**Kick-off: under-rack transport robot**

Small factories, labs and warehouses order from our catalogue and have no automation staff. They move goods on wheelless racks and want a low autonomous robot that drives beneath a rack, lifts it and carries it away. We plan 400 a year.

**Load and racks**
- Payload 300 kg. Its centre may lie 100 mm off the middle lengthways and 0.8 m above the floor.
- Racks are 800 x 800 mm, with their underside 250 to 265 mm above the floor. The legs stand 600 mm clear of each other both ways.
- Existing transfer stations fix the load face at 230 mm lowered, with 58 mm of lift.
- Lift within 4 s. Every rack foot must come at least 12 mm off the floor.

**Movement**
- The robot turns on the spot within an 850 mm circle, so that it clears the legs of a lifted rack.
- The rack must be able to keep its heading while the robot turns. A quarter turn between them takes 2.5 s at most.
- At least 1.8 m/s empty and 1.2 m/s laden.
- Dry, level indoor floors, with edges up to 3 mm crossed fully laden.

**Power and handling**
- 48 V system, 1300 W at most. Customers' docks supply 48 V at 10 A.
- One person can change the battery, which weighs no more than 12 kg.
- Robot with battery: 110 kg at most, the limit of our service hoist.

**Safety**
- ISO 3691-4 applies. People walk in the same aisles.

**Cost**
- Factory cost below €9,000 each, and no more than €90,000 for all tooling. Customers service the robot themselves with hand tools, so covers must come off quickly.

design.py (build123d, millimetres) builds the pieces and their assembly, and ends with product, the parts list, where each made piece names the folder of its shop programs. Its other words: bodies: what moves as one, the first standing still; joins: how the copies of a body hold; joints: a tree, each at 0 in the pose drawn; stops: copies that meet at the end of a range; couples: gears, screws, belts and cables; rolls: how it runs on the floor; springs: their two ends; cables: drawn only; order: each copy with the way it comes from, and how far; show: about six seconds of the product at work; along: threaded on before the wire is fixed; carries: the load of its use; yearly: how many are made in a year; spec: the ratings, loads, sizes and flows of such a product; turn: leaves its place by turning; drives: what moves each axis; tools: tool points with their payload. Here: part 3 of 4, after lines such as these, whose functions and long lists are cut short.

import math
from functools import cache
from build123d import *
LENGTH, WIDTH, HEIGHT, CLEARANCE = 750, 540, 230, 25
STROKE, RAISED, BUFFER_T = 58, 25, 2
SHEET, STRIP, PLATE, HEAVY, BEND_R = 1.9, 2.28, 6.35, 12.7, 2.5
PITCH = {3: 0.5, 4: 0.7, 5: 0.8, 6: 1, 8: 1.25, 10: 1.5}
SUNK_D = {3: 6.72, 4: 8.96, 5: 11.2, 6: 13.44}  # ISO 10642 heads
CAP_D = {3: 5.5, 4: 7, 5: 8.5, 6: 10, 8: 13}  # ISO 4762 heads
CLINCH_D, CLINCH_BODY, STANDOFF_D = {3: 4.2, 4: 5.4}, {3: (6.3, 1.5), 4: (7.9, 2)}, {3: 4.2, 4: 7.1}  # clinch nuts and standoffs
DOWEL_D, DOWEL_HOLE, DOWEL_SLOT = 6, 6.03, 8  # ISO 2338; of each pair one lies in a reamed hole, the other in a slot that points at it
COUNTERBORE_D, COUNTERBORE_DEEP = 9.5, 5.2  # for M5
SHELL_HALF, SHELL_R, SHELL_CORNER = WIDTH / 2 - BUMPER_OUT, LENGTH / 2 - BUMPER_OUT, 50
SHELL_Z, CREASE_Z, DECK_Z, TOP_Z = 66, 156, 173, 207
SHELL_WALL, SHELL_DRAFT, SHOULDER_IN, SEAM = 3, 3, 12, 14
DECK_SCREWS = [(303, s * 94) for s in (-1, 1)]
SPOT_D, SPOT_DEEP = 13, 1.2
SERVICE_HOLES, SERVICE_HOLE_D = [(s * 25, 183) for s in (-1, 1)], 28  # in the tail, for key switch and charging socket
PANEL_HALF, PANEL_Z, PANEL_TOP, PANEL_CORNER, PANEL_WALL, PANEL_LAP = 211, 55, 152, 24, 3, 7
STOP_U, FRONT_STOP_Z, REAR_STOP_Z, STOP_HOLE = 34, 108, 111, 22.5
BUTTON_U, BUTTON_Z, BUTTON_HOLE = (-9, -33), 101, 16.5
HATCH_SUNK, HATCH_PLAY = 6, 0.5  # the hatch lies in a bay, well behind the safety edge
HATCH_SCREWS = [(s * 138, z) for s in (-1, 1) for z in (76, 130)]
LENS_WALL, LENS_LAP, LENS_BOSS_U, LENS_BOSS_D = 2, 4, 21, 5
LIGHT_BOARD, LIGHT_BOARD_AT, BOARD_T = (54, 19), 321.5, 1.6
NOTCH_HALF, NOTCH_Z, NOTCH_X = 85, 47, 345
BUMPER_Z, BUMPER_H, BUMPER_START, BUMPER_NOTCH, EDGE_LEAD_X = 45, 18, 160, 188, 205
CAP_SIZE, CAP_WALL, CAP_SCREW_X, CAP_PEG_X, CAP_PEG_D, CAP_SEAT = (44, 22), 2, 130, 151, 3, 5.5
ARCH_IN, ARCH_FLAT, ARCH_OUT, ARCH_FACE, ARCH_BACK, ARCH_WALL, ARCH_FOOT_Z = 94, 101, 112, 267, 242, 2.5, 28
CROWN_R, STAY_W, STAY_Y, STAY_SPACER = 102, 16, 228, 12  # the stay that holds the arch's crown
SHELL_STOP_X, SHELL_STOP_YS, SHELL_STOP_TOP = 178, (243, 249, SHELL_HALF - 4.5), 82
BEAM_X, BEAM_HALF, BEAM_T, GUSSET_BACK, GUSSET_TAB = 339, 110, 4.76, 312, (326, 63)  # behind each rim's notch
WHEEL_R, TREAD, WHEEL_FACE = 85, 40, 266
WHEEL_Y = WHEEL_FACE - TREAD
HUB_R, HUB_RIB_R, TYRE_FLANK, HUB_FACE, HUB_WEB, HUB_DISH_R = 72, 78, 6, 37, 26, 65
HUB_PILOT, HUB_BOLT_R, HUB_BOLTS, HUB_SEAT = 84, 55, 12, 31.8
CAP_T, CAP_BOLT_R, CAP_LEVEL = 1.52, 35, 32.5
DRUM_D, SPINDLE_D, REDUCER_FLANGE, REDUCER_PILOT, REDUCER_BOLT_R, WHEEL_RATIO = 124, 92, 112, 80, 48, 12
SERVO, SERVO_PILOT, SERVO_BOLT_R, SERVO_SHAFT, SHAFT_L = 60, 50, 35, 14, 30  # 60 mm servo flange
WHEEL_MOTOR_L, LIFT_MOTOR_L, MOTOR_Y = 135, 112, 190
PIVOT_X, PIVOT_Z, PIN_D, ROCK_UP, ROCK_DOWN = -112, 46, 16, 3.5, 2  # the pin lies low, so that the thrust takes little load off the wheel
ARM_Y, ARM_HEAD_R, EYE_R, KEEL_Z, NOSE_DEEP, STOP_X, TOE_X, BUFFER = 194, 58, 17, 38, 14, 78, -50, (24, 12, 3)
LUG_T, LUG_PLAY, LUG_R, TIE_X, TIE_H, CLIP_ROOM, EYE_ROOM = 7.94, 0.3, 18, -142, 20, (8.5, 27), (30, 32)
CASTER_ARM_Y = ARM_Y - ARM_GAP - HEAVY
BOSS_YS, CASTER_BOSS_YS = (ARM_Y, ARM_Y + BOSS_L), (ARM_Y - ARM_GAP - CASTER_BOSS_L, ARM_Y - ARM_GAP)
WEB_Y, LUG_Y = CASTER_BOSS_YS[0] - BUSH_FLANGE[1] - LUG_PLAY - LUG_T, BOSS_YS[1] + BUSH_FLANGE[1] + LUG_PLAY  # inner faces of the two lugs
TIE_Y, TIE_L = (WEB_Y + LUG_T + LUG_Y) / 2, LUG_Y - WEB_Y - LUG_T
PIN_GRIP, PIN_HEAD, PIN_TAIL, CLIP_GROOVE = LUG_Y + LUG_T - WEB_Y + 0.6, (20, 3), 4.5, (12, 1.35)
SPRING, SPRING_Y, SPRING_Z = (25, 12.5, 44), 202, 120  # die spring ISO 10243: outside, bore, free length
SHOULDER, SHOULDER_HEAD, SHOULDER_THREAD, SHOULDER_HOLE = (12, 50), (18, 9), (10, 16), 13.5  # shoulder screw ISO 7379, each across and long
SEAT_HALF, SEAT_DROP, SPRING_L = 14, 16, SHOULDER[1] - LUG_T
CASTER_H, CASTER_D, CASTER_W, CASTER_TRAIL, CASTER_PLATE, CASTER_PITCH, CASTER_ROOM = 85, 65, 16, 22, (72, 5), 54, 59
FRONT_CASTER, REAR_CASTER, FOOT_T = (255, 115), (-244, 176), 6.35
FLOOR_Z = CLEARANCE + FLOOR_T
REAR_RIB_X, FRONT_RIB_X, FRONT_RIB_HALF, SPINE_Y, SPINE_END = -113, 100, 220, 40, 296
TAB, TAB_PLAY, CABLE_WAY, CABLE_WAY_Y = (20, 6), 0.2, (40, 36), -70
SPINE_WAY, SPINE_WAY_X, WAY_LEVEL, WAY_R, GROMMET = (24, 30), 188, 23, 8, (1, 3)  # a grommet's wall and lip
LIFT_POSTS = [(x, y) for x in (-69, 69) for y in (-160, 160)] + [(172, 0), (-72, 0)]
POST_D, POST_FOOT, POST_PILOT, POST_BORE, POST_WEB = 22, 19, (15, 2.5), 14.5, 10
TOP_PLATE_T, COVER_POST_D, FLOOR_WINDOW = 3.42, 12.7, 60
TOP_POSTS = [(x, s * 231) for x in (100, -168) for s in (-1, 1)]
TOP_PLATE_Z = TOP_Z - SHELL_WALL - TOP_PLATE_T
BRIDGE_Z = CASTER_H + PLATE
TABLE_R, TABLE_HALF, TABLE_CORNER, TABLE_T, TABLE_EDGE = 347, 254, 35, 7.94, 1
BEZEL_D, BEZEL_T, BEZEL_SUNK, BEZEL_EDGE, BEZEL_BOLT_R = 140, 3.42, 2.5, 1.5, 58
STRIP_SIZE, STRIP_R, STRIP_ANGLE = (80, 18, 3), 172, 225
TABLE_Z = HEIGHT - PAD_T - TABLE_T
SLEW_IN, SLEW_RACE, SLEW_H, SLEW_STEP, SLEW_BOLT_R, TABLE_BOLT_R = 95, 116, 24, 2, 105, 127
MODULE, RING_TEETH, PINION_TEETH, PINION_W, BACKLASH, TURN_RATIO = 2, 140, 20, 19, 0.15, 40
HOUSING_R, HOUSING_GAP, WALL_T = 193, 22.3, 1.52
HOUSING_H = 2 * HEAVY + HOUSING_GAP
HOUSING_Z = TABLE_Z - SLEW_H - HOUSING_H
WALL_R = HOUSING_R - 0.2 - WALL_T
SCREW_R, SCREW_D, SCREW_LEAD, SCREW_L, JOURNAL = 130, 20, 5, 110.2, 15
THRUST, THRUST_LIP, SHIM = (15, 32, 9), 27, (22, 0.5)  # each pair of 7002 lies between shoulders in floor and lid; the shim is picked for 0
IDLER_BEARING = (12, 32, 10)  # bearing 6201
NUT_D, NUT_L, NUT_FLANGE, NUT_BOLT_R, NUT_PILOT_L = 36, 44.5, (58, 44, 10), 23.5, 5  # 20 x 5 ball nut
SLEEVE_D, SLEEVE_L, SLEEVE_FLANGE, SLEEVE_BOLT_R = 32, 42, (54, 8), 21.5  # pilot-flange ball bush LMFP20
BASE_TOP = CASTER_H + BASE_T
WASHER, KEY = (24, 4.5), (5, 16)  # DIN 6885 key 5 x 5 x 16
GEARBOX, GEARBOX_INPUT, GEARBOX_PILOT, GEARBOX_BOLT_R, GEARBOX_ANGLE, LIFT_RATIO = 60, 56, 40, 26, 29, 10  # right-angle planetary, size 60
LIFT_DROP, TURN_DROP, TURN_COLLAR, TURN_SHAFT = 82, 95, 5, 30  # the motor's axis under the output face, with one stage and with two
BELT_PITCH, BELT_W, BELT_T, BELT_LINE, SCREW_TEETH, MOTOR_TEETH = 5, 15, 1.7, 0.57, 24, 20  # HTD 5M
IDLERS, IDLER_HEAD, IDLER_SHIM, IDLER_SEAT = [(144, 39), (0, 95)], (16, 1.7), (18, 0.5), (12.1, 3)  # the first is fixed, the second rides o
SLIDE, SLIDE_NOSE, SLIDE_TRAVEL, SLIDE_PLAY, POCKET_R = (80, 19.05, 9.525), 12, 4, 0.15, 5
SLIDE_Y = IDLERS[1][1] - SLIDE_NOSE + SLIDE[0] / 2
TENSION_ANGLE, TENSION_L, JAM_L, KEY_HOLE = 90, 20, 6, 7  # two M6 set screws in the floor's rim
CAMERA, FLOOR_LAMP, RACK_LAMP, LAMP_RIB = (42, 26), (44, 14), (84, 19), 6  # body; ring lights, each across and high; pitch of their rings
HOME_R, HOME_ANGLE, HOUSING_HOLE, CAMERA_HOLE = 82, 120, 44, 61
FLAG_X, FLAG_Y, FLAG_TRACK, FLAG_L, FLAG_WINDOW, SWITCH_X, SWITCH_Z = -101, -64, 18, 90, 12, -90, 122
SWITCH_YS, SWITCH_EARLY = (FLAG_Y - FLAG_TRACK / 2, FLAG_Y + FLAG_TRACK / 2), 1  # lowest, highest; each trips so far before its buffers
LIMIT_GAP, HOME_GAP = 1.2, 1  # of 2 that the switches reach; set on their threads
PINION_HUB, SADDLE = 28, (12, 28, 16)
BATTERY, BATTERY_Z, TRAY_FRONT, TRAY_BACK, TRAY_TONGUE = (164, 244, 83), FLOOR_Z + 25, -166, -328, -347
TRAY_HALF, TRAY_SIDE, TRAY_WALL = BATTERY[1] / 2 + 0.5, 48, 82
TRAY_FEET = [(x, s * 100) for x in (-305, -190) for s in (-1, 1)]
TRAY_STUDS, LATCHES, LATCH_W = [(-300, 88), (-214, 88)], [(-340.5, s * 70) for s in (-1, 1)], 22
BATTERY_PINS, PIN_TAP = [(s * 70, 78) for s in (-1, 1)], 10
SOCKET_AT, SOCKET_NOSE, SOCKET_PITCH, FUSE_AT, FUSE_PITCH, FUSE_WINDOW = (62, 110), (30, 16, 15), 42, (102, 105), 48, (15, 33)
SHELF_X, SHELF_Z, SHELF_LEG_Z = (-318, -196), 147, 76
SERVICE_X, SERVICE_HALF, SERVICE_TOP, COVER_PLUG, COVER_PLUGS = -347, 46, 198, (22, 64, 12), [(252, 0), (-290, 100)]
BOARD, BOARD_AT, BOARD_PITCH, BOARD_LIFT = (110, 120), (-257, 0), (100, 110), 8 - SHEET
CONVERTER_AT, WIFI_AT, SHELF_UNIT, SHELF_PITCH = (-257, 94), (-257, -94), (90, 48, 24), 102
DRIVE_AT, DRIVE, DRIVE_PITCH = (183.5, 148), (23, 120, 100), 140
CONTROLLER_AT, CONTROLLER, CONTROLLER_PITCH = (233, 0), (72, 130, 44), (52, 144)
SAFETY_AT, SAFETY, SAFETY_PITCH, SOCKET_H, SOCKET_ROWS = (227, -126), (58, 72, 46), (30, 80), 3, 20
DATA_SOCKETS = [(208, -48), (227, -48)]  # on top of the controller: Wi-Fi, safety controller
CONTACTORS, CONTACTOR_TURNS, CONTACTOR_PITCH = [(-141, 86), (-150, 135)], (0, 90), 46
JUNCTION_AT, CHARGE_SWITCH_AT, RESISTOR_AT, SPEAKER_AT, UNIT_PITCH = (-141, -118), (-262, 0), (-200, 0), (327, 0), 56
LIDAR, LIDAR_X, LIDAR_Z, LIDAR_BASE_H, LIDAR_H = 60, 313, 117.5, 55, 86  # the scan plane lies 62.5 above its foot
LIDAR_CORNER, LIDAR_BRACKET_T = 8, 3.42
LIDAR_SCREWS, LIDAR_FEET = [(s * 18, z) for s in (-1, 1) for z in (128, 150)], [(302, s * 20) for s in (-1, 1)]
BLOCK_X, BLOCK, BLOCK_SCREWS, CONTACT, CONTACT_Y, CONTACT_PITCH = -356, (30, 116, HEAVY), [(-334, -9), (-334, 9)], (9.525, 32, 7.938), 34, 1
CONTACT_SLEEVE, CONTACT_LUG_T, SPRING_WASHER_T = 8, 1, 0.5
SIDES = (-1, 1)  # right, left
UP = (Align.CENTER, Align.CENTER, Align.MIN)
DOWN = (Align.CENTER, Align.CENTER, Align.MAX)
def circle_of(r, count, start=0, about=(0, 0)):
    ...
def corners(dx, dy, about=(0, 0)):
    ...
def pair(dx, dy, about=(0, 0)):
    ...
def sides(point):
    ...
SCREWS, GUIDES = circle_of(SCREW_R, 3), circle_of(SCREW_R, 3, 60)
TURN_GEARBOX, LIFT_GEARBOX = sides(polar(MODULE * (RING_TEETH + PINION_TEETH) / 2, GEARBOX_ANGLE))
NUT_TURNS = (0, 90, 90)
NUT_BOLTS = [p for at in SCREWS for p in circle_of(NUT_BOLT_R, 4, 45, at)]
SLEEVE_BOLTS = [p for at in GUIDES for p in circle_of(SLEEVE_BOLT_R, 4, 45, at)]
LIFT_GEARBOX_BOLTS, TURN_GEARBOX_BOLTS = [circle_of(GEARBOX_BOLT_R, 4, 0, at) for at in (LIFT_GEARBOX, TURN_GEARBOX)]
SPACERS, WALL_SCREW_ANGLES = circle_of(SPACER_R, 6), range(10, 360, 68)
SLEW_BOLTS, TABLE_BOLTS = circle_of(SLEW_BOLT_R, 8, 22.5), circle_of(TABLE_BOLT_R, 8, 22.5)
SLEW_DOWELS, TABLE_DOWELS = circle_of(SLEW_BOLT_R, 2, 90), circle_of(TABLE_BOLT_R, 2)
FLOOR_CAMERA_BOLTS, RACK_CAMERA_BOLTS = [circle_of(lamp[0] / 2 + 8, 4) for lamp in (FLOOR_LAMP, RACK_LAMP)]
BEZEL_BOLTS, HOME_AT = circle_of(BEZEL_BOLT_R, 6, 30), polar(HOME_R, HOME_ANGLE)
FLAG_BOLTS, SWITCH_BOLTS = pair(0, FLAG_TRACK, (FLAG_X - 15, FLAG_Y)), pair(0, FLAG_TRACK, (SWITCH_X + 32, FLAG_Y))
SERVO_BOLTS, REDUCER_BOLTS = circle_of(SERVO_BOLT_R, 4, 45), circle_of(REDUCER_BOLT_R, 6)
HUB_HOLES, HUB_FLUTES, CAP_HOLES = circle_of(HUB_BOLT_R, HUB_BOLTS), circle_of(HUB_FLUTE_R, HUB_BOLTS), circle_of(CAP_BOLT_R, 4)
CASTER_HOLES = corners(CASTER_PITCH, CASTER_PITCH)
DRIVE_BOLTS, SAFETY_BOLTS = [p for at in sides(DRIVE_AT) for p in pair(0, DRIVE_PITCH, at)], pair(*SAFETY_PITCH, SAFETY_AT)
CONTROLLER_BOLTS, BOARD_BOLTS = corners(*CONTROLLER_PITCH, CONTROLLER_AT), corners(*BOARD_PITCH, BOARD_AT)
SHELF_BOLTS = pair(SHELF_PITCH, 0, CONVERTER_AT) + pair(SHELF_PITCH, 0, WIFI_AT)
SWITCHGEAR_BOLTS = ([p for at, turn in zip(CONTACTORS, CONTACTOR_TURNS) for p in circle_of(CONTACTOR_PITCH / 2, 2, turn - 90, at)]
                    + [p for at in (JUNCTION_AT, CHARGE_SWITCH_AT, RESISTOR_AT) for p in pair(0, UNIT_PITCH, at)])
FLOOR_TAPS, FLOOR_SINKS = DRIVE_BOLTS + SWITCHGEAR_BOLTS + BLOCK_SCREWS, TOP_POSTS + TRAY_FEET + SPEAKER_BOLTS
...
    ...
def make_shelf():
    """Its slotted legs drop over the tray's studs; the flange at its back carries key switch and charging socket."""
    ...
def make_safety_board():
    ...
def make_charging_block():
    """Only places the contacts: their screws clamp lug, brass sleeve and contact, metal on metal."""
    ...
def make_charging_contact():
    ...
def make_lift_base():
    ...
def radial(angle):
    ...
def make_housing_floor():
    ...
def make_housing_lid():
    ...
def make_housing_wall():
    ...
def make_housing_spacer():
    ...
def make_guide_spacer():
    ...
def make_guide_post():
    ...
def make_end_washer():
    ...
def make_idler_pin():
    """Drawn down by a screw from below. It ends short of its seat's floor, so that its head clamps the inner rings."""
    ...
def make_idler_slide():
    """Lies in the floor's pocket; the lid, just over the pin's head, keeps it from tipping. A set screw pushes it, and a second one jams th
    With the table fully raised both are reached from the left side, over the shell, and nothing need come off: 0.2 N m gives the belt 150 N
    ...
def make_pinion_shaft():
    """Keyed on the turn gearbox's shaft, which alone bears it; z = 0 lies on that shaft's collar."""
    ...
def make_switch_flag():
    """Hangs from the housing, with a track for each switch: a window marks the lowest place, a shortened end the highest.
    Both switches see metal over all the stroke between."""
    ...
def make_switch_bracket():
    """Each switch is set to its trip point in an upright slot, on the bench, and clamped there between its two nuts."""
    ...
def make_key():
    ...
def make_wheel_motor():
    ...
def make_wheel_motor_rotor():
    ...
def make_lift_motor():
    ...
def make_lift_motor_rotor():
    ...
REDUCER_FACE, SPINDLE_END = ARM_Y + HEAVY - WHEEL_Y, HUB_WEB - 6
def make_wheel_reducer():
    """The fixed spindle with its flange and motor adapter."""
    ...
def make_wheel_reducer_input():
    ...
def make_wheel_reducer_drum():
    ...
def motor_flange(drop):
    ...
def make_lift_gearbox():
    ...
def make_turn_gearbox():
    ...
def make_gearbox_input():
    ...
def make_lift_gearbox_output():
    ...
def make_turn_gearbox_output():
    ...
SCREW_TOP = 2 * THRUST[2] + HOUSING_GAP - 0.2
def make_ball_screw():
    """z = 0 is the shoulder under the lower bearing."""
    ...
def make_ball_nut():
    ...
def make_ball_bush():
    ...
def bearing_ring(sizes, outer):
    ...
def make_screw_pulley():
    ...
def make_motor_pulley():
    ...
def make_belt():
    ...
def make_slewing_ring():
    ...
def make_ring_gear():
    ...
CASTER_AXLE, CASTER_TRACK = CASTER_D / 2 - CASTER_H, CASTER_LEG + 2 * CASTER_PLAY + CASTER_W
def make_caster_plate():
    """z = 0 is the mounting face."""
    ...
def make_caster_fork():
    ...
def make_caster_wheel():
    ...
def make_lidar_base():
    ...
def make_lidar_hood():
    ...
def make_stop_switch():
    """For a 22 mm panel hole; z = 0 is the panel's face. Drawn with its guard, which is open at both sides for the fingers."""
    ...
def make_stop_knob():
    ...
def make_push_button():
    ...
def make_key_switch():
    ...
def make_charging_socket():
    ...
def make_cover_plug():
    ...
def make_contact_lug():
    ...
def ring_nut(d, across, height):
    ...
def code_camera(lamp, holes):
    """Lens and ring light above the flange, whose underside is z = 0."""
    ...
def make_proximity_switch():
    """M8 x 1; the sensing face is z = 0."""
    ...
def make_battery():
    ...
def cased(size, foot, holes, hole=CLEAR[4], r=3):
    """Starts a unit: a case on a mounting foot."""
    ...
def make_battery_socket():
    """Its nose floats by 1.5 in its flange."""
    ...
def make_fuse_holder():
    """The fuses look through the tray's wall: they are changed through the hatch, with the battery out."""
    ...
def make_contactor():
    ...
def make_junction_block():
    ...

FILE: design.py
def make_charge_switch():
    with BuildPart() as part:
        cased((44, 44, 20), (44, 68, 2), pair(0, UNIT_PITCH))
    return part.part


def make_brake_resistor():
    with BuildPart() as part:
        cased((50, 44, 14), (50, 68, 2), pair(0, UNIT_PITCH), r=1)
        with Locations((0, 0, 14)), GridLocations(8, 0, 6, 1):
            Box(3, 44, 4, align=UP)
    return part.part


def make_speaker():
    with BuildPart() as part:
        block((20, 76, 50), r=4)
        with Locations(Plane.YZ.location * Pos(0, 28, 10)):
            Cone(8, 20, 5, align=DOWN, mode=Mode.SUBTRACT)
        bore(4, 0, 11, pair(0, UNIT_PITCH))
    return part.part


def make_servo_drive():
    """Two axes. It stands on edge, with fins on its back, plugs at both ends and on its face, and the encoder's feed-through on top."""
    with BuildPart() as part:
        cased(DRIVE, (DRIVE[0], DRIVE_PITCH + 12, 2), pair(0, DRIVE_PITCH))
        with Locations((-DRIVE[0] / 2, 0, 6)), GridLocations(0, 8, 1, 13):
            Box(8, 4, DRIVE[2], align=UP, mode=Mode.SUBTRACT)
        for s in SIDES:
            block((DRIVE[0] - 1, 4, DRIVE[2] - 10), (0, s * DRIVE[1] / 2, 7))
            block((1, 20, DRIVE[2] - 14), (DRIVE[0] / 2, s * 49, 7))
        block((12, 18, SOCKET_H), (0, 0, DRIVE[2]))
    return part.part


def make_safety_controller():
    """Two rows of sockets on top, the scanner's in front and the front edge's on the outer side; none faces the controller."""
    length, width, height = SAFETY
    foot = SAFETY_PITCH[1] + 8
    with BuildPart() as part:
        cased(SAFETY, (length, foot, 2), pair(*SAFETY_PITCH))
        block((12, foot, 1), mode=Mode.SUBTRACT)  # clears the tips of the caster's screws
        for x, y in pair(SOCKET_ROWS, 0):
            block((14, width - 6, SOCKET_H), (x, y, height))
        block((2, 24, 14), (length / 2, 14, 24))
        block((14, 2, 12), (15, -width / 2, 17))
    return part.part


def make_controller():
    """Sockets at both ends, on its left side and, for the leads from the right, on top."""
    sockets = Vector(DATA_SOCKETS[0]) / 2 + Vector(DATA_SOCKETS[1]) / 2 - CONTROLLER_AT
    with BuildPart() as part:
        cased(CONTROLLER, (CONTROLLER[0], CONTROLLER_PITCH[1] + 12, 2), corners(*CONTROLLER_PITCH))
        with Locations((0, 13.5, CONTROLLER[2])), GridLocations(0, 9, 1, 10):
            Box(CONTROLLER[0] - 12, 4.5, 5, align=DOWN, mode=Mode.SUBTRACT)
        block((37, 18, SOCKET_H), (sockets.X, sockets.Y, CONTROLLER[2]))
        block((42, 6, 30), (0, CONTROLLER[1] / 2 + 3, 9))
        for s in (-1, 1):
            block((4, 120, 30), (s * (CONTROLLER[0] / 2 + 2), 0, 9))
    return part.part


def make_converter():
    with BuildPart() as part:
        cased(SHELF_UNIT, (SHELF_PITCH + 12, SHELF_UNIT[1], 2), pair(SHELF_PITCH, 0))
        with Locations((0, 0, SHELF_UNIT[2])), GridLocations(0, 7, 1, 6):
            Box(SHELF_UNIT[0] - 10, 3.5, 5, align=DOWN, mode=Mode.SUBTRACT)
    return part.part


def make_wifi_client():
    with BuildPart() as part:
        cased(SHELF_UNIT, (SHELF_PITCH + 12, SHELF_UNIT[1], 2), pair(SHELF_PITCH, 0))
        disc(9, SHELF_UNIT[2], SHELF_UNIT[2] + 24, pair(0, 30, (-36, 0)))  # antennas
        fillet(at_height(part, SHELF_UNIT[2] + 24), 3)
    return part.part


# ---- Standard parts; a screw's origin is under its head, a countersunk one's on top of it
def socket(top, m):
    with BuildSketch(Plane.XY.offset(top)) as key:
        RegularPolygon(m * 0.33, 6, major_radius=False)
    extrude(key.sketch, amount=-0.4 * m, mode=Mode.SUBTRACT)


def shank(m, length):
    spin([(0, 0), (0, -length), (m / 2 - 0.1 * m, -length), (m / 2, 0.1 * m - length), (m / 2, 0)])


@cache
def cap_screw(m, length):
    with BuildPart() as part:
        shank(m, length)
        disc(CAP_D[m], 0, m)
        chamfer(at_height(part, m), 0.09 * m)
        socket(m, m)
    return part.part


@cache
def sunk_screw(m, length):
    with BuildPart() as part:
        shank(m, length)
        Cone(m / 2, SUNK_D[m] / 2, (SUNK_D[m] - m) / 2, align=DOWN)
        socket(0, m)
    return part.part


@cache
def button_screw(m, length):
    with BuildPart() as part:
        shank(m, length)
        spin([(0, 0), (0.95 * m, 0), (0.95 * m, 0.08 * m), (0.8 * m, 0.3 * m), (0.42 * m, 0.55 * m), (0, 0.55 * m)])
        socket(0.55 * m, m)
    return part.part


@cache
def set_screw(m, length):
    with BuildPart() as part:
        shank(m, length)
        socket(0, m)
    return part.part


def make_spring_screw():
    with BuildPart() as part:
        shank(SHOULDER_THREAD[0], SHOULDER[1] + SHOULDER_THREAD[1])
        disc(SHOULDER[0] - 0.03, 0, -SHOULDER[1])
        disc(SHOULDER_HEAD[0], 0, SHOULDER_HEAD[1])
        chamfer(at_height(part, SHOULDER_HEAD[1]), 0.8)
        socket(SHOULDER_HEAD[1], SHOULDER_THREAD[0])
    return part.part


@cache
def tapping_screw(d, length):
    with BuildPart() as part:
        spin([(0, -length), (0.1 * d, -length), (d / 2, 0.8 * d - length), (d / 2, 0), (0.95 * d, 0), (0.95 * d, 0.48 * d), (0.63 * d, 0.83 * d), (0, 0.83 * d)])
        for size in ((d, 0.2 * d), (0.2 * d, d)):
            block((*size, 0.4 * d), (0, 0, 0.43 * d), mode=Mode.SUBTRACT)
    return part.part


@cache
def sleeve(d, hole, z0, z1):
    with BuildPart() as part:
        disc(d, z0, z1)
        bore(hole, z0, z1)
    return part.part


@cache
def dowel(length):
    with BuildPart() as part:
        disc(DOWEL_D, 0, length)
        chamfer(part.edges().filter_by(GeomType.CIRCLE), 0.6)
    return part.part


@cache
def clinch_nut(m):
    d, height = CLINCH_BODY[m]
    with BuildPart() as part:
        disc(d, 0, height)
        disc(CLINCH_D[m], -0.9, 0)
        bore(m, -0.9, height)
    return part.part


def make_shelf_stud():
    with BuildPart() as part:
        disc(4, 0, 10)
        chamfer(at_height(part, 10), 0.45)
    return part.part


def grommet(way, r, t):
    """Lines an opening with corners r in a plate from z = 0 to t."""
    wall, lip = GROMMET
    with BuildPart() as part:
        for grow, z, height, mode in ((0, 0, t, Mode.ADD), (lip, -wall, wall, Mode.ADD), (lip, t, wall, Mode.ADD), (-wall, -wall, t + 2 * wall, Mode.SUBTRACT)):
            if 2 * r == way[0]:
                disc(2 * (r + grow), z, z + height, mode=mode)
            else:
                block((way[0] + 2 * grow, way[1] + 2 * grow, height), (0, 0, z), r + grow, mode)
    return part.part


def make_cable_saddle():
    """Cables pass along x, and a tie draws them against its foot."""
    length, width, height = SADDLE
    with BuildPart() as part:
        block((width, height, length), (0, height / 2, -length / 2), 1, on=Plane.YZ)
        block((width - 4, height - 3.5, length), (0, height / 2 + 0.25, -length / 2), 1, Mode.SUBTRACT, Plane.YZ)
    return part.part


def make_e_clip():
    with BuildPart() as part:
        disc(23, 0, 1.3)
        bore(CLIP_GROOVE[0], 0, 1.3)
        block((20, 10.4, 1.3), (10, 0, 0), mode=Mode.SUBTRACT)
    return part.part


# ---- Places
FLIP, ABOUT = Rot(180, 0, 0), Rot(0, 0, 180)
ENDS = (Location(), ABOUT)  # front, rear
HOUSING = Pos(0, 0, HOUSING_Z + RAISED)

DECK, LID = HOUSING * Pos(0, 0, HEAVY), HOUSING * Pos(0, 0, HOUSING_H)  # the upper faces of the housing's floor and lid
TABLE, FLOOR, BASE, BRIDGE, SHELF = Pos(0, 0, TABLE_Z + RAISED), Pos(0, 0, FLOOR_Z), Pos(0, 0, BASE_TOP), Pos(0, 0, BRIDGE_Z), Pos(0, 0, SHELF_Z + SHEET)
WHEELS = [Pos(0, s * WHEEL_Y, WHEEL_R) * Rot(-90 * s, 0, 0) for s in SIDES]
WHEEL_MOTORS = [w * Pos(0, 0, MOTOR_Y - WHEEL_Y) * Rot(0, 0, -90 * s) for w, s in zip(WHEELS, SIDES)]  # all motors have their plugs on top
CASTERS = [Pos(*at, CASTER_H) for at in sides(FRONT_CASTER) + sides(REAR_CASTER)]
PINS = [Pos(PIVOT_X, s * (LUG_Y + LUG_T), PIVOT_Z) * Rot(90 * s, 0, 0) for s in SIDES]
SPRINGS = [Plane.YZ.location * Pos(s * SPRING_Y, SPRING_Z, PIVOT_X) for s in SIDES]  # at the lug, pointing forward
TENSIONER = HOUSING * radial(TENSION_ANGLE).location * Pos(HEAVY / 2, 0, SLIDE_Y + SLIDE[0] / 2 + TENSION_L)
IDLER_FEET = [DECK * Pos(*at, -t) for at, t in zip(IDLERS, (HEAVY, SLIDE[2]))]
GEARBOXES = [HOUSING * Pos(*LIFT_GEARBOX), DECK * Pos(*TURN_GEARBOX, HOUSING_GAP) * ABOUT]  # under the floor; under the lid
LIFT_MOTORS = [g * motor_flange(drop).location * Rot(0, 0, 90) for g, drop in zip(GEARBOXES, (LIFT_DROP, TURN_DROP))]
OUTPUTS = [GEARBOXES[0], GEARBOXES[1] * Rot(0, 0, 180 / PINION_TEETH - GEARBOX_ANGLE)]
SPINDLES = [DECK * Pos(*at, -THRUST[2]) for at in SCREWS]
THRUSTS = [DECK * Pos(*at, z) for z in (-THRUST[2], HOUSING_GAP) for at in SCREWS]
IDLER_RINGS = [DECK * Pos(*at, IDLER_SHIM[1] + k * IDLER_BEARING[2]) for at in IDLERS for k in (0, 1)]
END_WASHERS = [p * Pos(0, 0, SCREW_TOP + 0.2) for p in SPINDLES] + [p * Pos(0, 0, -SCREW_L) * FLIP for p in SPINDLES] + [OUTPUTS[0] * Pos(0, 0, HEAVY + HOUSING_GAP), OUTPUTS[1] * Pos(0, 0, TURN_SHAFT)]
CAPS = [end * Pos(CAP_X, s * SHELL_HALF, BUMPER_Z) * Rot(-90 * s, 0, 0) for end in ENDS for s in SIDES]
STOPS = [end * pod_plane(s, front).location * Pos(s * STOP_U, z) for end, front, z in zip(ENDS, (True, False), (FRONT_STOP_Z, REAR_STOP_Z)) for s in SIDES]
BUTTONS = [pod_plane(-1).location * Pos(-u, BUTTON_Z) for u in BUTTON_U]
LIGHTS = [end * light_plane(s).location * Pos(0, 0, LIGHT_BOARD_AT) for end in ENDS for s in SIDES]
TRAY_WALL_FACE = Plane.YZ.offset(TRAY_FRONT).location
LIMITS = [Pos(FLAG_X + LIMIT_GAP, y, SWITCH_Z) * Rot(0, -90, 0) for y in SWITCH_YS]
SERVICE = [Pos(SERVICE_X, y, z) * Rot(0, -90, 0) for y, z in SERVICE_HOLES]  # key switch, charging socket
STUDS = [Pos(x, s * TRAY_HALF, z) * Rot(-90 * s, 0, 0) for s in SIDES for x, z in TRAY_STUDS]
BLOCK_BACK = Plane.YZ.location * Pos(0, FLOOR_Z + BLOCK[2] / 2, BLOCK_X + BLOCK[0])
CONTACTS, CONTACT_SCREWS = [[BLOCK_BACK * Pos(y, 0) for y in ys] for ys in ((-CONTACT_Y, CONTACT_Y), CONTACT_BOLTS)]
LIDAR_AT, STAYS = Pos(LIDAR_X, 0, LIDAR_Z), (ABOUT, Location())
CROWNS = [stay * Pos(0, ARCH_BACK - SHEET, WHEEL_R + CROWN_R) * Rot(90, 0, 0) for stay in STAYS]
RIB_FACES = [Plane.YZ.location * Pos(0, FLOOR_Z, x - PLATE / 2) for x in (REAR_RIB_X, FRONT_RIB_X)]
SADDLES = [BASE * Pos(70, s * 34) for s in SIDES] + [HOUSING * Pos(-33, 0) * FLIP] + [Pos(x, s * 209, TOP_PLATE_Z) * FLIP for x in (-60, 60) for s in SIDES]


def on(place, points, z=0, turn=Location()):
    return [place * Pos(x, y, z) * turn for x, y in points]


def upright(s, y, t, z=0):
    """Stands a flat piece along x on side s, with its inner face y from the middle."""
    return Pos(0, y + t if s > 0 else -y, z) * Rot(90, 0, 0)


def at(places, piece):
    return [place * piece for place in places]


if __name__ == "__main__":
    O = Location()
    thrust_inner, thrust_outer = bearing_ring(THRUST, False), bearing_ring(THRUST, True)
    key, proximity_switch = make_key(), make_proximity_switch()
    lift_motor, lift_rotor, gearbox_input = make_lift_motor(), make_lift_motor_rotor(), make_gearbox_input()
    assembly = Compound(children=[
        Pos(0, 0, CLEARANCE) * make_floor_plate(),  # Floor plate-1
        RIB_FACES[0] * make_rear_rib(),  # Rear rib-1
        RIB_FACES[1] * make_front_rib(),  # Front rib-1
        *at([upright(s, SPINE_Y - PLATE / 2, PLATE, FLOOR_Z) for s in SIDES], make_spine()),  # Spine
        *at([upright(s, WEB_Y, LUG_T, FLOOR_Z) for s in SIDES], make_post_web()),  # Post web
        *at([upright(s, LUG_Y, LUG_T, FLOOR_Z) for s in SIDES], make_pivot_lug()),  # Pivot lug
        *at(on(Plane.YZ.location, pair(2 * TIE_Y, 0, (0, FLOOR_Z)), LUG_BACK), make_lug_tie()),  # Lug tie
        *at(on(FLOOR, LIFT_POSTS), make_lift_post()),  # Lift post
        O * make_caster_bridge(),  # Caster bridge-1
        *at(ENDS, make_rim()),  # Rim
        *at([end * Pos(0, 0, NOTCH_Z) for end in ENDS], make_bumper_beam()),  # Bumper beam
        *at([end * upright(s, GUSSET_TAB[1] - PLATE / 2, PLATE) for end in ENDS for s in SIDES], make_beam_gusset()),  # Beam gusset
        *at([end * Plane.YZ.location * Pos(0, 0, s * SHELL_STOP_X - PLATE / 2) for end in ENDS for s in SIDES], make_shell_stop()),  # Shell stop
        *at([rib_face * Pos(CABLE_WAY_Y, WAY_LEVEL) for rib_face in RIB_FACES], grommet(CABLE_WAY, WAY_R, PLATE)),  # Rib grommet
        *at([upright(s, SPINE_Y - PLATE / 2, PLATE, FLOOR_Z) * Pos(SPINE_WAY_X, WAY_LEVEL) for s in SIDES], grommet(SPINE_WAY, WAY_R, PLATE)),  # Spine grommet
        *at(SADDLES, make_cable_saddle()),  # Cable saddle
        *at(CASTERS, make_caster_plate()),  # Caster plate
        *at(CASTERS, make_caster_fork()),  # Caster fork
        *at([c * Pos(-CASTER_TRAIL, s * CASTER_TRACK / 2, CASTER_AXLE) * Rot(90, 0, 0) for c in CASTERS for s in SIDES], make_caster_wheel()),  # Caster wheel
        *at([p for c in CASTERS for p in on(c, CASTER_HOLES, -CASTER_PLATE[1], FLIP)], cap_screw(6, 12)),  # Caster screw
        *at([upright(s, ARM_Y, HEAVY) for s in SIDES], make_rocker_arm()),  # Rocker arm
        *at([upright(s, CASTER_ARM_Y, HEAVY) for s in SIDES], make_caster_arm()),  # Caster arm
        *at(CASTERS[2:], make_rocker_foot()),  # Rocker foot
        *at([Pos(PIVOT_X, s * BOSS_YS[1], PIVOT_Z) * Rot(90 * s, 0, 0) for s in SIDES], make_pivot_boss()),  # Pivot boss
        *at([Pos(PIVOT_X, s * CASTER_BOSS_YS[0], PIVOT_Z) * Rot(-90 * s, 0, 0) for s in SIDES], make_caster_boss()),  # Caster boss
        *at([Pos(PIVOT_X, s * y, PIVOT_Z) * Rot(way * s * 90, 0, 0) for s in SIDES for ys in (CASTER_BOSS_YS, BOSS_YS) for y, way in zip(ys, (-1, 1))], make_pivot_bush()),  # Pivot bush
        *at([Pos(0, s * (y + HEAVY / 2)) * face for s in SIDES for y, face in ((CASTER_ARM_Y, TOE * FLIP), (ARM_Y, NOSE))], make_rocker_buffer()),  # Rocker buffer
        *at([p * Pos(0, 0, SPRING_L) for p in SPRINGS], make_spring_seat()),  # Spring seat
        *at([p * Pos(0, 0, -LUG_T) * turn for p, turn in zip(SPRINGS, (ABOUT, O))], make_spring_lug()),  # Spring lug
        *at(SPRINGS, sleeve(*SPRING[:2], 0, SPRING_L)),  # Rocker spring
        *at([p * Pos(0, 0, -LUG_T) * FLIP for p in SPRINGS], make_spring_screw()),  # Spring screw
        *at(PINS, make_pivot_pin()),  # Pivot pin
        *at([p * Pos(0, 0, PIN_GRIP + 0.02) for p in PINS], make_e_clip()),  # Pin clip
        *at(WHEELS, make_wheel_reducer()),  # Wheel reducer
        *at(WHEEL_MOTORS, make_wheel_reducer_input()),  # Wheel reducer input
        *at(WHEELS, make_wheel_reducer_drum()),  # Wheel reducer drum
        *at([p for w in WHEELS for p in on(w, REDUCER_BOLTS, ARM_Y - WHEEL_Y, FLIP)], cap_screw(6, 20)),  # Reducer screw
        *at(WHEEL_MOTORS, make_wheel_motor()),  # Wheel motor
        *at(WHEEL_MOTORS, make_wheel_motor_rotor()),  # Wheel motor rotor
        *at([p for m in WHEEL_MOTORS + LIFT_MOTORS for p in on(m, SERVO_BOLTS, -8, FLIP)], cap_screw(5, 16)),  # Motor screw
        *at(WHEELS, make_wheel_hub()),  # Wheel hub
        *at(WHEELS, make_tyre()),  # Tyre
        *at([p for w in WHEELS for p in on(w, HUB_HOLES, HUB_SEAT)], cap_screw(5, 16)),  # Hub screw
        *at([w * Pos(0, 0, CAP_LEVEL) for w in WHEELS], make_hub_cap()),  # Hub cap
        *at([p for w in WHEELS for p in on(w, CAP_HOLES, CAP_LEVEL + CAP_T)], button_screw(4, 8)),  # Hub cap screw
        *at([end * Pos(0, 0, WHEEL_R) * Rot(90, 0, 0) for end in ENDS], make_wheel_arch()),  # Wheel arch
        *at(STAYS, make_arch_stay()),  # Arch stay
        *at(CROWNS, sleeve(7, 3.6, -SHEET - STAY_SPACER, -SHEET)),  # Arch spacer
        *at(CROWNS, tapping_screw(3.5, 22)),  # Arch screw
        *at(on(O, STAY_BOLTS, TOP_PLATE_Z + TOP_PLATE_T), sunk_screw(4, 8)),  # Stay screw
        *at(ENDS, make_safety_edge()),  # Safety edge
        *at(CAPS, make_bumper_cap()),  # Bumper cap
        *at([c * Pos(*CAP_SCREW, CAP_SEAT) for c in CAPS], tapping_screw(3.5, 16)),  # Bumper cap screw
        Pos(0, 0, CASTER_H) * make_lift_base(),  # Lift base-1
        *at(on(O, LIFT_POSTS, CASTER_H - POST_WEB, FLIP), cap_screw(8, 25)),  # Lift base screw
        *at([BASE * Pos(*p) * Rot(0, 0, a) for p, a in zip(SCREWS, NUT_TURNS)], make_ball_nut()),  # Ball nut
        *at(on(BASE, NUT_BOLTS, NUT_FLANGE[2]), cap_screw(6, 20)),  # Ball nut screw
        *at(on(BASE, GUIDES), make_ball_bush()),  # Ball bush
        *at(on(BASE, SLEEVE_BOLTS, SLEEVE_FLANGE[1]), cap_screw(5, 16)),  # Ball bush screw
        *at(SPINDLES, make_ball_screw()),  # Ball screw
        *at(on(BASE, SCREWS, NUT_L), sleeve(34, 22, 0, BUFFER_T)),  # Lower buffer
        *at([p * Pos(0, 0, -SCREW_L) for p in SPINDLES], sleeve(28, SCREW_D, 0, BUFFER_T)),  # Upper buffer
        *at(on(HOUSING, GUIDES), make_guide_post()),  # Guide post
        HOUSING * make_housing_floor(),  # Housing floor-1
        HOUSING * grommet((HOUSING_HOLE, HOUSING_HOLE), HOUSING_HOLE / 2, HEAVY),  # Housing grommet-1
        HOUSING * make_housing_wall(),  # Housing wall-1
        *at([HOUSING * radial(a).location * Pos(HEAVY / 2, 0, WALL_R + WALL_T) for a in WALL_SCREW_ANGLES], button_screw(4, 10)),  # Housing wall screw
        DECK * Pos(0, 0, HOUSING_GAP) * make_housing_lid(),  # Housing lid-1
        *at(on(DECK, SPACERS), make_housing_spacer()),  # Housing spacer
        *at(on(DECK, GUIDES), make_guide_spacer()),  # Guide spacer
        *at(on(LID, SPACERS), sunk_screw(6, 45)),  # Housing screw
        *at(on(LID, GUIDES), sunk_screw(6, 20)),  # Guide screw
        *at([p * Pos(0, 0, -SHIM[1]) for p in SPINDLES], sleeve(THRUST[1] - 0.2, SHIM[0], 0, SHIM[1])),  # Bearing shim
        *at(THRUSTS, thrust_inner),  # Screw bearing inner ring
        *at(THRUSTS, thrust_outer),  # Screw bearing outer ring
        *at(on(DECK, SCREWS), make_screw_pulley()),  # Screw pulley
        DECK * Pos(*LIFT_GEARBOX) * make_motor_pulley(),  # Motor pulley-1
        *at([DECK * Pos(x + JOURNAL / 2 - 3, y, HOUSING_GAP / 2) for x, y in SCREWS] + [p * Pos(SERVO_SHAFT / 2 - 3, 0, z) for p, z in zip(OUTPUTS, (HEAVY + HOUSING_GAP / 2, (TURN_COLLAR + TURN_SHAFT) / 2))], key),  # Key
        *at(END_WASHERS, make_end_washer()),  # End washer
        *at([p * Pos(0, 0, WASHER[1]) for p in END_WASHERS], sunk_screw(5, 12)),  # End screw
        *at(on(DECK, IDLERS), make_idler_pin()),  # Idler pin
        *at(IDLER_RINGS, bearing_ring(IDLER_BEARING, False)),  # Idler inner ring
        *at(IDLER_RINGS, bearing_ring(IDLER_BEARING, True)),  # Idler outer ring
        *at(on(DECK, IDLERS), sleeve(IDLER_SHIM[0], IDLER_BEARING[0] + 0.1, 0, IDLER_SHIM[1])),  # Idler shim
        *at([p * FLIP for p in IDLER_FEET], sunk_screw(5, 20)),  # Idler screw
        IDLER_FEET[1] * Rot(0, 0, TENSION_ANGLE) * make_idler_slide(),  # Idler slide-1
        TENSIONER * set_screw(6, TENSION_L),  # Tension screw-1
        TENSIONER * Pos(0, 0, JAM_L) * set_screw(6, JAM_L),  # Jam screw-1
        DECK * Pos(0, 0, (HOUSING_GAP - BELT_W) / 2) * make_belt(),  # Belt-1
        GEARBOXES[0] * make_lift_gearbox(),  # Lift gearbox-1
        LIFT_MOTORS[0] * gearbox_input,  # Lift gearbox input-1
        OUTPUTS[0] * make_lift_gearbox_output(),  # Lift gearbox output-1
        LIFT_MOTORS[0] * lift_motor,  # Lift motor-1
        LIFT_MOTORS[0] * lift_rotor,  # Lift motor rotor-1
        GEARBOXES[1] * make_turn_gearbox(),  # Turn gearbox-1
        LIFT_MOTORS[1] * gearbox_input,  # Turn gearbox input-1
        OUTPUTS[1] * make_turn_gearbox_output(),  # Turn gearbox output-1
        LIFT_MOTORS[1] * lift_motor,  # Turn motor-1
        LIFT_MOTORS[1] * lift_rotor,  # Turn motor rotor-1
        *at(on(DECK, LIFT_GEARBOX_BOLTS, -COUNTERBORE_DEEP) + on(LID, TURN_GEARBOX_BOLTS, -COUNTERBORE_DEEP), cap_screw(5, 16)),  # Gearbox screw
        OUTPUTS[1] * Pos(0, 0, TURN_COLLAR) * make_pinion_shaft(),  # Pinion shaft-1
        LID * make_slewing_ring(),  # Slewing ring-1
        LID * make_ring_gear(),  # Ring gear-1
        *at(on(LID, SLEW_BOLTS, SLEW_H - SLEW_STEP - 6.5), cap_screw(6, 25)),  # Slewing ring screw
        *at(on(LID, SLEW_DOWELS, -7) + on(TABLE, TABLE_DOWELS, -9), dowel(16)),  # Dowel
        BASE * Pos(0, 0, 3) * FLIP * code_camera(FLOOR_LAMP, FLOOR_CAMERA_BOLTS),  # Floor camera-1
        LID * code_camera(RACK_LAMP, RACK_CAMERA_BOLTS),  # Rack camera-1
        *at(on(BASE, FLOOR_CAMERA_BOLTS, 3) + on(LID, RACK_CAMERA_BOLTS, 3), cap_screw(4, 10)),  # Camera screw
        HOUSING * make_switch_flag(),  # Switch flag-1
        O * make_switch_bracket(),  # Switch bracket-1
        *at(on(BASE, SWITCH_BOLTS, SHEET) + on(HOUSING, FLAG_BOLTS, -SHEET, FLIP), cap_screw(4, 10)),  # Switch screw
        *at(LIMITS + [TABLE * Pos(*HOME_AT, HOME_PIN_DEEP - 10 - HOME_GAP)], proximity_switch),  # Proximity switch
        *at([Pos(x, y, SWITCH_Z) * Rot(0, 90, 0) for y in SWITCH_YS for x in (SWITCH_X - 4, SWITCH_X + SHEET)] + [LID * Pos(*HOME_AT)], ring_nut(8, 13, 4)),  # Switch nut
        TABLE * make_table(),  # Table-1
        TABLE * Pos(*HOME_AT, HOME_PIN_DEEP - 10) * dowel(10),  # Home pin-1
        *at(on(TABLE, TABLE_BOLTS, TABLE_T), sunk_screw(6, 20)),  # Table screw
        *at([TABLE * Pos(0, 0, TABLE_T) * Rot(0, 0, 90 * k) for k in range(4)], make_pad()),  # Pad
        TABLE * Rot(0, 0, STRIP_ANGLE) * Pos(STRIP_R, 0, TABLE_T) * make_index_strip(),  # Index strip-1
        TABLE * Pos(0, 0, GASKET_Z) * make_window_gasket(),  # Window gasket-1
        TABLE * Pos(0, 0, WINDOW_Z) * make_window(),  # Window-1
        TABLE * Pos(0, 0, BEZEL_Z) * make_window_ring(),  # Window ring-1
        *at(on(TABLE, BEZEL_BOLTS, BEZEL_Z + BEZEL_T), sunk_screw(3, 8)),  # Window screw
        *at(on(FLOOR, TOP_POSTS), make_top_post()),  # Top post
        *at(on(BRIDGE, DECK_SCREWS), make_deck_post()),  # Deck post
        *at(on(O, DECK_SCREWS, CASTER_H, FLIP), cap_screw(4, 12)),  # Deck post screw
        *at(on(O, FLOOR_SINKS, CLEARANCE, FLIP), sunk_screw(4, 16)),  # Floor screw
        Pos(0, 0, TOP_PLATE_Z) * make_top_plate(),  # Top plate-1
        *at(on(O, TOP_POSTS, TOP_PLATE_Z + TOP_PLATE_T), sunk_screw(4, 12)),  # Top plate screw
        *at(on(O, TOP_NUTS, TOP_PLATE_Z, FLIP) + on(O, SHELF_BOLTS, SHELF_Z, FLIP) + on(O, LATCHES, BATTERY_Z - SHEET, FLIP) + on(O, STAY_BOLTS, TOP_PLATE_Z - SHEET, FLIP), clinch_nut(4)),  # Clinch nut
        O * make_front_shell(),  # Front shell-1
        ABOUT * make_rear_shell(),  # Rear shell-1
        *at(on(O, DECK_SCREWS, DECK_Z - SPOT_DEEP) + on(O, TOP_NUTS, TOP_Z - SPOT_DEEP), button_screw(4, 10)),  # Shell screw
        O * make_front_panel(),  # Front panel-1
        ABOUT * make_rear_panel(),  # Rear panel-1
        ABOUT * make_battery_hatch(),  # Battery hatch-1
        *at([ABOUT * Plane.YZ.location * Pos(y, z, nose_x(HATCH_SUNK, y, z)) for y, z in HATCH_SCREWS], sleeve(5, 4, -6, 0)),  # Hatch insert
        *at([ABOUT * Plane.YZ.location * Pos(y, z, hatch_seat(y, z)) for y, z in HATCH_SCREWS], button_screw(4, 16)),  # Hatch screw
        *at(ENDS, make_right_lens()),  # Right lens
        *at(ENDS, make_left_lens()),  # Left lens
        *at(LIGHTS, make_light_board()),  # Light board
        *at([p for light in LIGHTS for p in on(light, pair(2 * LENS_BOSS_U, 0), 0, FLIP)], tapping_screw(2.2, 6.5)),  # Light screw
        *at(STOPS, make_stop_switch()),  # Stop switch
        *at(STOPS, make_stop_knob()),  # Stop knob
        *at([p * Pos(0, 0, -PANEL_WALL) * FLIP for p in STOPS], ring_nut(22, 26, 4)),  # Stop nut
        *at(BUTTONS, make_push_button()),  # Push button
        *at([p * Pos(0, 0, -PANEL_WALL) * FLIP for p in BUTTONS], ring_nut(16, 18, 3)),  # Button nut
        *at(on(O, COVER_PLUGS, TOP_Z - SHELL_WALL, FLIP), make_cover_plug()),  # Cover plug
        O * make_lidar_bracket(),  # Lidar bracket-1
        *at(on(BRIDGE, LIDAR_FEET, LIDAR_BRACKET_T), cap_screw(4, 10)),  # Lidar bracket screw
        LIDAR_AT * make_lidar_base(),  # Lidar base-1
        LIDAR_AT * make_lidar_hood(),  # Lidar hood-1
        *at(on(Plane.YZ.location, LIDAR_SCREWS, LIDAR_BACK, FLIP), cap_screw(3, 8)),  # Lidar screw
        BRIDGE * Pos(*CONTROLLER_AT) * make_controller(),  # Controller-1
        BRIDGE * Pos(*SAFETY_AT) * make_safety_controller(),  # Safety controller-1
        *at(on(FLOOR, sides(DRIVE_AT)), make_servo_drive()),  # Servo drive
        *at([FLOOR * Pos(*p) * Rot(0, 0, a) for p, a in zip(CONTACTORS, CONTACTOR_TURNS)], make_contactor()),  # Contactor
        FLOOR * Pos(*JUNCTION_AT) * make_junction_block(),  # Junction block-1
        FLOOR * Pos(*CHARGE_SWITCH_AT) * make_charge_switch(),  # Charge switch-1
        FLOOR * Pos(*RESISTOR_AT) * make_brake_resistor(),  # Brake resistor-1
        FLOOR * Pos(*SPEAKER_AT) * make_speaker(),  # Speaker-1
        *at(on(FLOOR, DRIVE_BOLTS + SWITCHGEAR_BOLTS, 2) + on(BRIDGE, CONTROLLER_BOLTS + SAFETY_BOLTS, 2) + on(SHELF, SHELF_BOLTS, 2), cap_screw(4, 6)),  # Unit screw
        FLOOR * make_charging_block(),  # Charging block-1
        *at(on(FLOOR, BLOCK_SCREWS, BLOCK[2]), cap_screw(4, 18)),  # Charging block screw
        *at([p * Pos(0, 0, -BLOCK[0] - CONTACT[0]) for p in CONTACTS], make_charging_contact()),  # Charging contact
        *at(CONTACT_SCREWS, sleeve(CONTACT_SLEEVE, 4.3, -BLOCK[0], 0)),  # Contact sleeve
        *at(CONTACTS, make_contact_lug()),  # Contact lug
        *at([p * Pos(0, 0, CONTACT_LUG_T) for p in CONTACT_SCREWS], sleeve(9, 4.3, 0, SPRING_WASHER_T)),  # Contact washer
        *at([p * Pos(0, 0, CONTACT_LUG_T + SPRING_WASHER_T) for p in CONTACT_SCREWS], cap_screw(4, 40)),  # Contact screw
        O * make_battery_tray(),  # Battery tray-1

        *at(on(O, TRAY_FEET, BATTERY_Z, FLIP), sleeve(STANDOFF_D[4], 4, 0, BATTERY_Z - FLOOR_Z)),  # Tray standoff
        Pos(0, 0, BATTERY_Z) * make_battery(),  # Battery-1
        *at(on(O, LATCHES, BATTERY_Z + 3), cap_screw(4, 8)),  # Battery screw
        *at(on(TRAY_WALL_FACE, BATTERY_PINS, -SHEET, FLIP), make_battery_pin()),  # Battery pin
        *at(on(TRAY_WALL_FACE, BATTERY_PINS), cap_screw(4, 10)),  # Battery pin screw
        TRAY_WALL_FACE * Pos(*SOCKET_AT) * make_battery_socket(),  # Battery socket-1
        TRAY_WALL_FACE * Pos(*FUSE_AT) * make_fuse_holder(),  # Fuse holder-1
        *at(on(TRAY_WALL_FACE, WALL_BOLTS, -SHEET, FLIP), clinch_nut(3)),  # Socket nut
        *at(on(TRAY_WALL_FACE, WALL_BOLTS, 4), cap_screw(3, 8)),  # Socket screw
        O * make_shelf(),  # Shelf-1
        *at(STUDS, make_shelf_stud()),  # Shelf stud
        *at([p * Pos(0, 0, 2 * SHEET) for p in STUDS], ring_nut(4, 7, 3.2)),  # Shelf nut
        SERVICE[0] * make_key_switch(),  # Key switch-1
        SERVICE[1] * make_charging_socket(),  # Charging socket-1
        *at([p * Pos(0, 0, -SHEET) * FLIP for p in SERVICE], ring_nut(22, 26, 4)),  # Panel nut
        *at(on(O, BOARD_BOLTS, SHELF_Z), sleeve(STANDOFF_D[3], 3, 0, SHEET + BOARD_LIFT)),  # Board standoff
        SHELF * Pos(*BOARD_AT, BOARD_LIFT) * make_safety_board(),  # Safety board-1
        *at(on(SHELF, BOARD_BOLTS, BOARD_LIFT + BOARD_T), cap_screw(3, 8)),  # Board screw
        SHELF * Pos(*CONVERTER_AT) * make_converter(),  # Converter-1
        SHELF * Pos(*WIFI_AT) * make_wifi_client(),  # Wi-Fi client-1
    ])


# ---- Product
def made(name, material, finish, **more):
    return {name: {"folder": name.lower().replace(" ", "_"), "material": material, "finish": finish, **more}}


def bought(name, what, finish=None, grams=None, material="steel C45", **more):
    return {name: {"bought": what, **({"finish": finish} if finish else {}), **({"grams": grams, "material": material} if grams else {}), **more}}


def threads(d, points, z0, z1, on=Plane.XY, pitch=None, male=False):
    return [{"male": male, "d": d, "pitch": pitch or PITCH[d], "from": list(on.from_local_coords((x, y, z0))), "to": list(on.from_local_coords((x, y, z1)))} for x, y in points]


def each(name, last, first=1):
    return [f"{name}-{k}" for k in range(first, last + 1)]


def one(*names, k=1):
    return [f"{name}-{k}" for name in names]


def put(copies, way=(0, 0, 1), travel=300, **more):
    return {"put": [copies] if isinstance(copies, str) else copies, "from": list(way), "travel": travel, **more}


def group(name, first, steps, *way, **more):
    return [{"group": name, "steps": [{"put": [first] if isinstance(first, str) else first}, *steps]}, put("@" + name, *way, **more)]


def axis(place, way=1):
    return [round(v * way, 6) for v in Plane(place).z_dir]


def hinge(name, on, place, **more):
    return {"name": name, "type": "hinge", "on": on, "moves": name, "at": list(place.position), "axis": more.pop("way", None) or axis(place), **more}


STEEL, ALU, SHEET_ALU = "mild steel S235", "aluminium 6061-T6", "aluminium 5052-H32"
ANODISED = "#1d1c1a anodised"
POWDER, BLACK, WHITE, DARK, ZINC = "#2c3338 paint", "#17191b paint", "#eef1f1 plastic", "#1b252b plastic", "zinc steel"
O2, BELOW, AHEAD, BEHIND = [(0, 0)], (0, 0, -1), (1, 0, 0), (-1, 0, 0)
NAMES = ("right", "left")
CASTER = "twin-wheel swivel caster, two conductive polyurethane wheels 65 x 16, 150 kg"
WHEEL_MOTOR = "servo motor 48 V 400 W, 1.27 N m, 3000 rpm, 60 flange, with 24 V holding brake and sin/cos safety encoder PL d"
LIFT_MOTOR = "servo motor 48 V 200 W, 0.64 N m, 3000 rpm, 60 flange, with 24 V brake and 17-bit encoder"
REDUCER = f"planetary wheel reducer {WHEEL_RATIO}:1, two stages, angular-contact hub bearings 3 kN, lip seal"
BALL_SCREW = "rolled ball screw 20 x 5 with preloaded flanged nut, centring collar and wipers, ends machined"
SLEWING = "sealed four-point slewing ring 190 x 284 x 24, outer gear module 2, 140 teeth"
STOP = "emergency stop button 22 mm, two NC contacts, 24 V 1 A, with guard"
SCANNER = "2D safety laser scanner 270 degrees, protective fields to 3 m chosen by two input pairs, 24 V 4 W, Ethernet and two OSSD outputs, 60 x 60 x 86"
GEARBOXES_SOLD = (("Lift", LIFT_RATIO, 1400, LIFT_DROP, HEAVY + HOUSING_GAP), ("Turn", TURN_RATIO, 1600, TURN_DROP, TURN_SHAFT))

pieces = {
    **made("Floor plate", "structural steel S355", POWDER), **made("Shell stop", STEEL, POWDER), **made("Rear rib", STEEL, POWDER), **made("Front rib", STEEL, POWDER), **made("Spine", STEEL, POWDER),
    **made("Post web", STEEL, POWDER), **made("Pivot lug", STEEL, POWDER), **made("Lift post", STEEL, POWDER), **made("Caster bridge", STEEL, POWDER), **made("Rim", STEEL, POWDER),
    **made("Rocker arm", STEEL, ZINC), **made("Rocker foot", STEEL, ZINC), **made("Pivot pin", "steel C45", "steel"), **made("Pivot boss", STEEL, ZINC),
    **made("Wheel hub", ALU, ANODISED), **made("Tyre", "TPU", "#c2561f plastic"), **made("Hub cap", SHEET_ALU, "#0b0c0c paint"),
    **made("Wheel arch", "ABS", "#2b343d plastic"), **made("Bumper cap", "ABS", "#2b343d plastic"),
    **made("Lift base", ALU, ANODISED), **made("Housing floor", ALU, ANODISED), **made("Housing lid", ALU, ANODISED), **made("Housing wall", SHEET_ALU, ANODISED),
    **made("Housing spacer", ALU, "aluminium"), **made("Guide spacer", ALU, "aluminium"), **made("Guide post", "bearing steel 100Cr6", "steel"),
    **made("End washer", "free-cutting steel 11SMnPb30", ZINC), **made("Idler pin", "free-cutting steel 11SMnPb30", "blackened steel"), **made("Pinion shaft", "steel C45", "steel"),
    **made("Switch flag", STEEL, ZINC), **made("Switch bracket", STEEL, ZINC), **made("Lidar bracket", STEEL, ZINC), **made("Arch stay", STEEL, BLACK),
    **made("Table", ALU, "#e0e0da anodised"), **made("Pad", "rubber NBR", "#343e3f plastic"), **made("Index strip", "ABS", "#d9d9e0 plastic"),
    **made("Window gasket", "rubber EPDM", "#b9bcbd plastic"), **made("Window", "PC", "clear"), **made("Window ring", ALU, "#e2e4e1 anodised"),
    **made("Top post", ALU, "aluminium"), **made("Deck post", ALU, "aluminium"), **made("Top plate", SHEET_ALU, BLACK),
    **made("Front shell", "ABS", WHITE), **made("Rear shell", "ABS", WHITE), **made("Front panel", "ABS", DARK), **made("Rear panel", "ABS", DARK), **made("Battery hatch", "ABS", DARK),
    **made("Right lens", "PC", "#ffe27a plastic"), **made("Left lens", "PC", "#ffe27a plastic"),
    **made("Light board", "FR4", "white plastic"), **made("Safety board", "FR4", "green plastic"),
    **made("Charging block", "acetal (POM)", "black plastic"), **made("Charging contact", "brass C360", "chrome"),
    **made("Battery tray", STEEL, ZINC), **made("Battery pin", "free-cutting steel 11SMnPb30", ZINC), **made("Shelf", SHEET_ALU, "aluminium"),
    **made("Lug tie", STEEL, POWDER), **made("Bumper beam", STEEL, POWDER), **made("Beam gusset", STEEL, POWDER), **made("Idler slide", ALU, "aluminium"),
    **made("Caster arm", STEEL, ZINC), **made("Caster boss", STEEL, ZINC), **made("Spring seat", STEEL, ZINC), **made("Spring lug", STEEL, ZINC),
    **bought("Caster plate", CASTER, ZINC, 260), **bought("Caster fork", CASTER, ZINC, 250), **bought("Caster wheel", CASTER, "#3a3d40 plastic", 95, "TPU"),
    **bought("Rocker buffer", "self-adhesive polyurethane buffer 24 x 12 x 3, 95 Shore A", "black plastic", 1, "TPU"),
    **bought("Rocker spring", "die spring ISO 10243 red, 25 x 12.5, free length 44, 187 N/mm, 13.2 of travel", "#b02a22 paint", 65, "spring steel"),
    **bought("Spring screw", "shoulder screw ISO 7379 12 x 50, thread M10", "blackened steel", 68,
             threads=threads(SHOULDER_THREAD[0], O2, -SHOULDER[1], -SHOULDER[1] - SHOULDER_THREAD[1], male=True)),
    **bought("Pivot bush", "flanged plain bearing 16 x 18 x 12, steel-backed PTFE, runs dry", "bronze", 6, "phosphor bronze"),
    **bought("Rib grommet", "rubber edge grommet 40 x 36", "black rubber", 2, "rubber EPDM"), **bought("Spine grommet", "rubber edge grommet 24 x 30", "black rubber", 1.5, "rubber EPDM"),
    **bought("Housing grommet", "rubber edge grommet, round 44", "black rubber", 3, "rubber EPDM"), **bought("Cable saddle", "self-adhesive cable saddle 28 x 12 with tie", "black plastic", 2, "PA6"),
    **bought("Wheel motor", WHEEL_MOTOR, BLACK, 1400), **bought("Wheel motor rotor", WHEEL_MOTOR, "steel", 400),
    **bought("Wheel reducer", REDUCER, "steel", 1500, threads=threads(5, SERVO_BOLTS, MOTOR_Y - WHEEL_Y, MOTOR_Y - WHEEL_Y + 12) + threads(6, REDUCER_BOLTS, REDUCER_FACE, REDUCER_FACE + 11)),
    **bought("Wheel reducer input", REDUCER, "steel", 90),
    **bought("Wheel reducer drum", REDUCER, "blackened steel", 1300, threads=threads(5, HUB_HOLES, HUB_WEB, HUB_WEB - 13) + threads(4, CAP_HOLES, CAP_LEVEL, CAP_LEVEL - 9)),
    **{k: v for name, ratio, grams, drop, end in GEARBOXES_SOLD for what in [f"right-angle planetary gearbox {ratio}:1, size 60, 1.5 kN radial load"] for k, v in {
        **bought(f"{name} motor", LIFT_MOTOR, BLACK, 1050), **bought(f"{name} motor rotor", LIFT_MOTOR, "steel", 300),
        **bought(f"{name} gearbox", what, "aluminium", grams, threads=threads(5, SERVO_BOLTS, 0, 12, motor_flange(drop)) + threads(5, circle_of(GEARBOX_BOLT_R, 4), 0, -11)),
        **bought(f"{name} gearbox input", what, "steel", 100),
        **bought(f"{name} gearbox output", what, "steel", 230, threads=threads(5, O2, end - 0.2, end - 12.2))}.items()},
    **bought("Ball screw", BALL_SCREW, "steel", 310, threads=threads(5, O2, SCREW_TOP, SCREW_TOP - 11) + threads(5, O2, -SCREW_L, 11 - SCREW_L)),
    **bought("Ball nut", BALL_SCREW, "brass", 330), **bought("Ball bush", "linear ball bush with pilot flange LMFP20UU", "steel", 180),
    **bought("Screw bearing inner ring", "angular-contact ball bearing 7002, 15 x 32 x 9", "steel", 10), **bought("Screw bearing outer ring", "angular-contact ball bearing 7002, 15 x 32 x 9", "steel", 22),
    **bought("Idler inner ring", "BEARING 6201"), **bought("Idler outer ring", "BEARING 6201"),
    **bought("Bearing shim", "shim ring DIN 988 22 x 32 x 0.5", "steel", 1.6),
    **bought("Screw pulley", "timing pulley HTD 5M, 24 teeth, 15 wide, bore 15 with keyway", "aluminium", 50, ALU),
    **bought("Motor pulley", "timing pulley HTD 5M, 20 teeth, 15 wide, bore 14 with keyway", "aluminium", 35, ALU),
    **bought("Belt", "timing belt HTD 890-5M-15", "black rubber", 55, "rubber CR"), **bought("Key", "parallel key DIN 6885 A 5 x 5 x 16", "steel", 3),
    **bought("Slewing ring", SLEWING, "steel", 2300), **bought("Ring gear", SLEWING, "steel", 3100, threads=threads(6, TABLE_BOLTS, SLEW_H, SLEW_H - 15)),
    **bought("Safety edge", "pressure-sensitive safety edge 18 x 9 with a 7 x 9 middle length, self-adhesive, 24 V, 8k2 end resistor", "#1e1f1e plastic", 175, "rubber EPDM"),
    **bought("Floor camera", "code-reading camera with 44 mm ring light, 24 V 3 W, Ethernet", "#44505a paint", 150, ALU),
    **bought("Rack camera", "code-reading camera with 84 mm ring light, 24 V 4 W, Ethernet", "#e4e8e9 paint", 260, ALU),
    **bought("Lower buffer", "rubber washer 34 x 22 x 2", "black rubber", 1.3, "rubber NBR"), **bought("Upper buffer", "rubber washer 28 x 20 x 2", "black rubber", 0.8, "rubber NBR"),
    **bought("Proximity switch", "inductive proximity switch M8, 24 V PNP", "chrome", 12, threads=threads(8, O2, -1, -26, pitch=1, male=True)),
    **bought("Stop switch", STOP, "#e3d028 plastic", 35, "PA6", threads=threads(22, O2, 0, -16, pitch=1, male=True)), **bought("Stop knob", STOP, "#8e1a12 plastic", 8, "PA6"),
    **bought("Stop nut", "panel nut M22 x 1", "black plastic", 2, "PA6", threads=threads(22, O2, 0, 4, pitch=1)),
    **bought("Push button", "push button 16 mm, 24 V 1 A", "#15191c plastic", 14, "PA6", threads=threads(16, O2, 0, -12, pitch=1, male=True)),
    **bought("Button nut", "panel nut M16 x 1", "black plastic", 1, "PA6", threads=threads(16, O2, 0, 3, pitch=1)),
    **bought("Lidar base", SCANNER, "#1c6c9c paint", 200, ALU, threads=threads(3, [(y, z - LIDAR_Z) for y, z in LIDAR_SCREWS], -LIDAR / 2, 7 - LIDAR / 2, Plane.YZ)),
    **bought("Lidar hood", SCANNER, "#23282b plastic", 50, "PC"),
    **bought("Controller", "navigation controller with inertial unit, 24 V 20 W, CAN, Ethernet", "#33383d paint", 620, ALU),
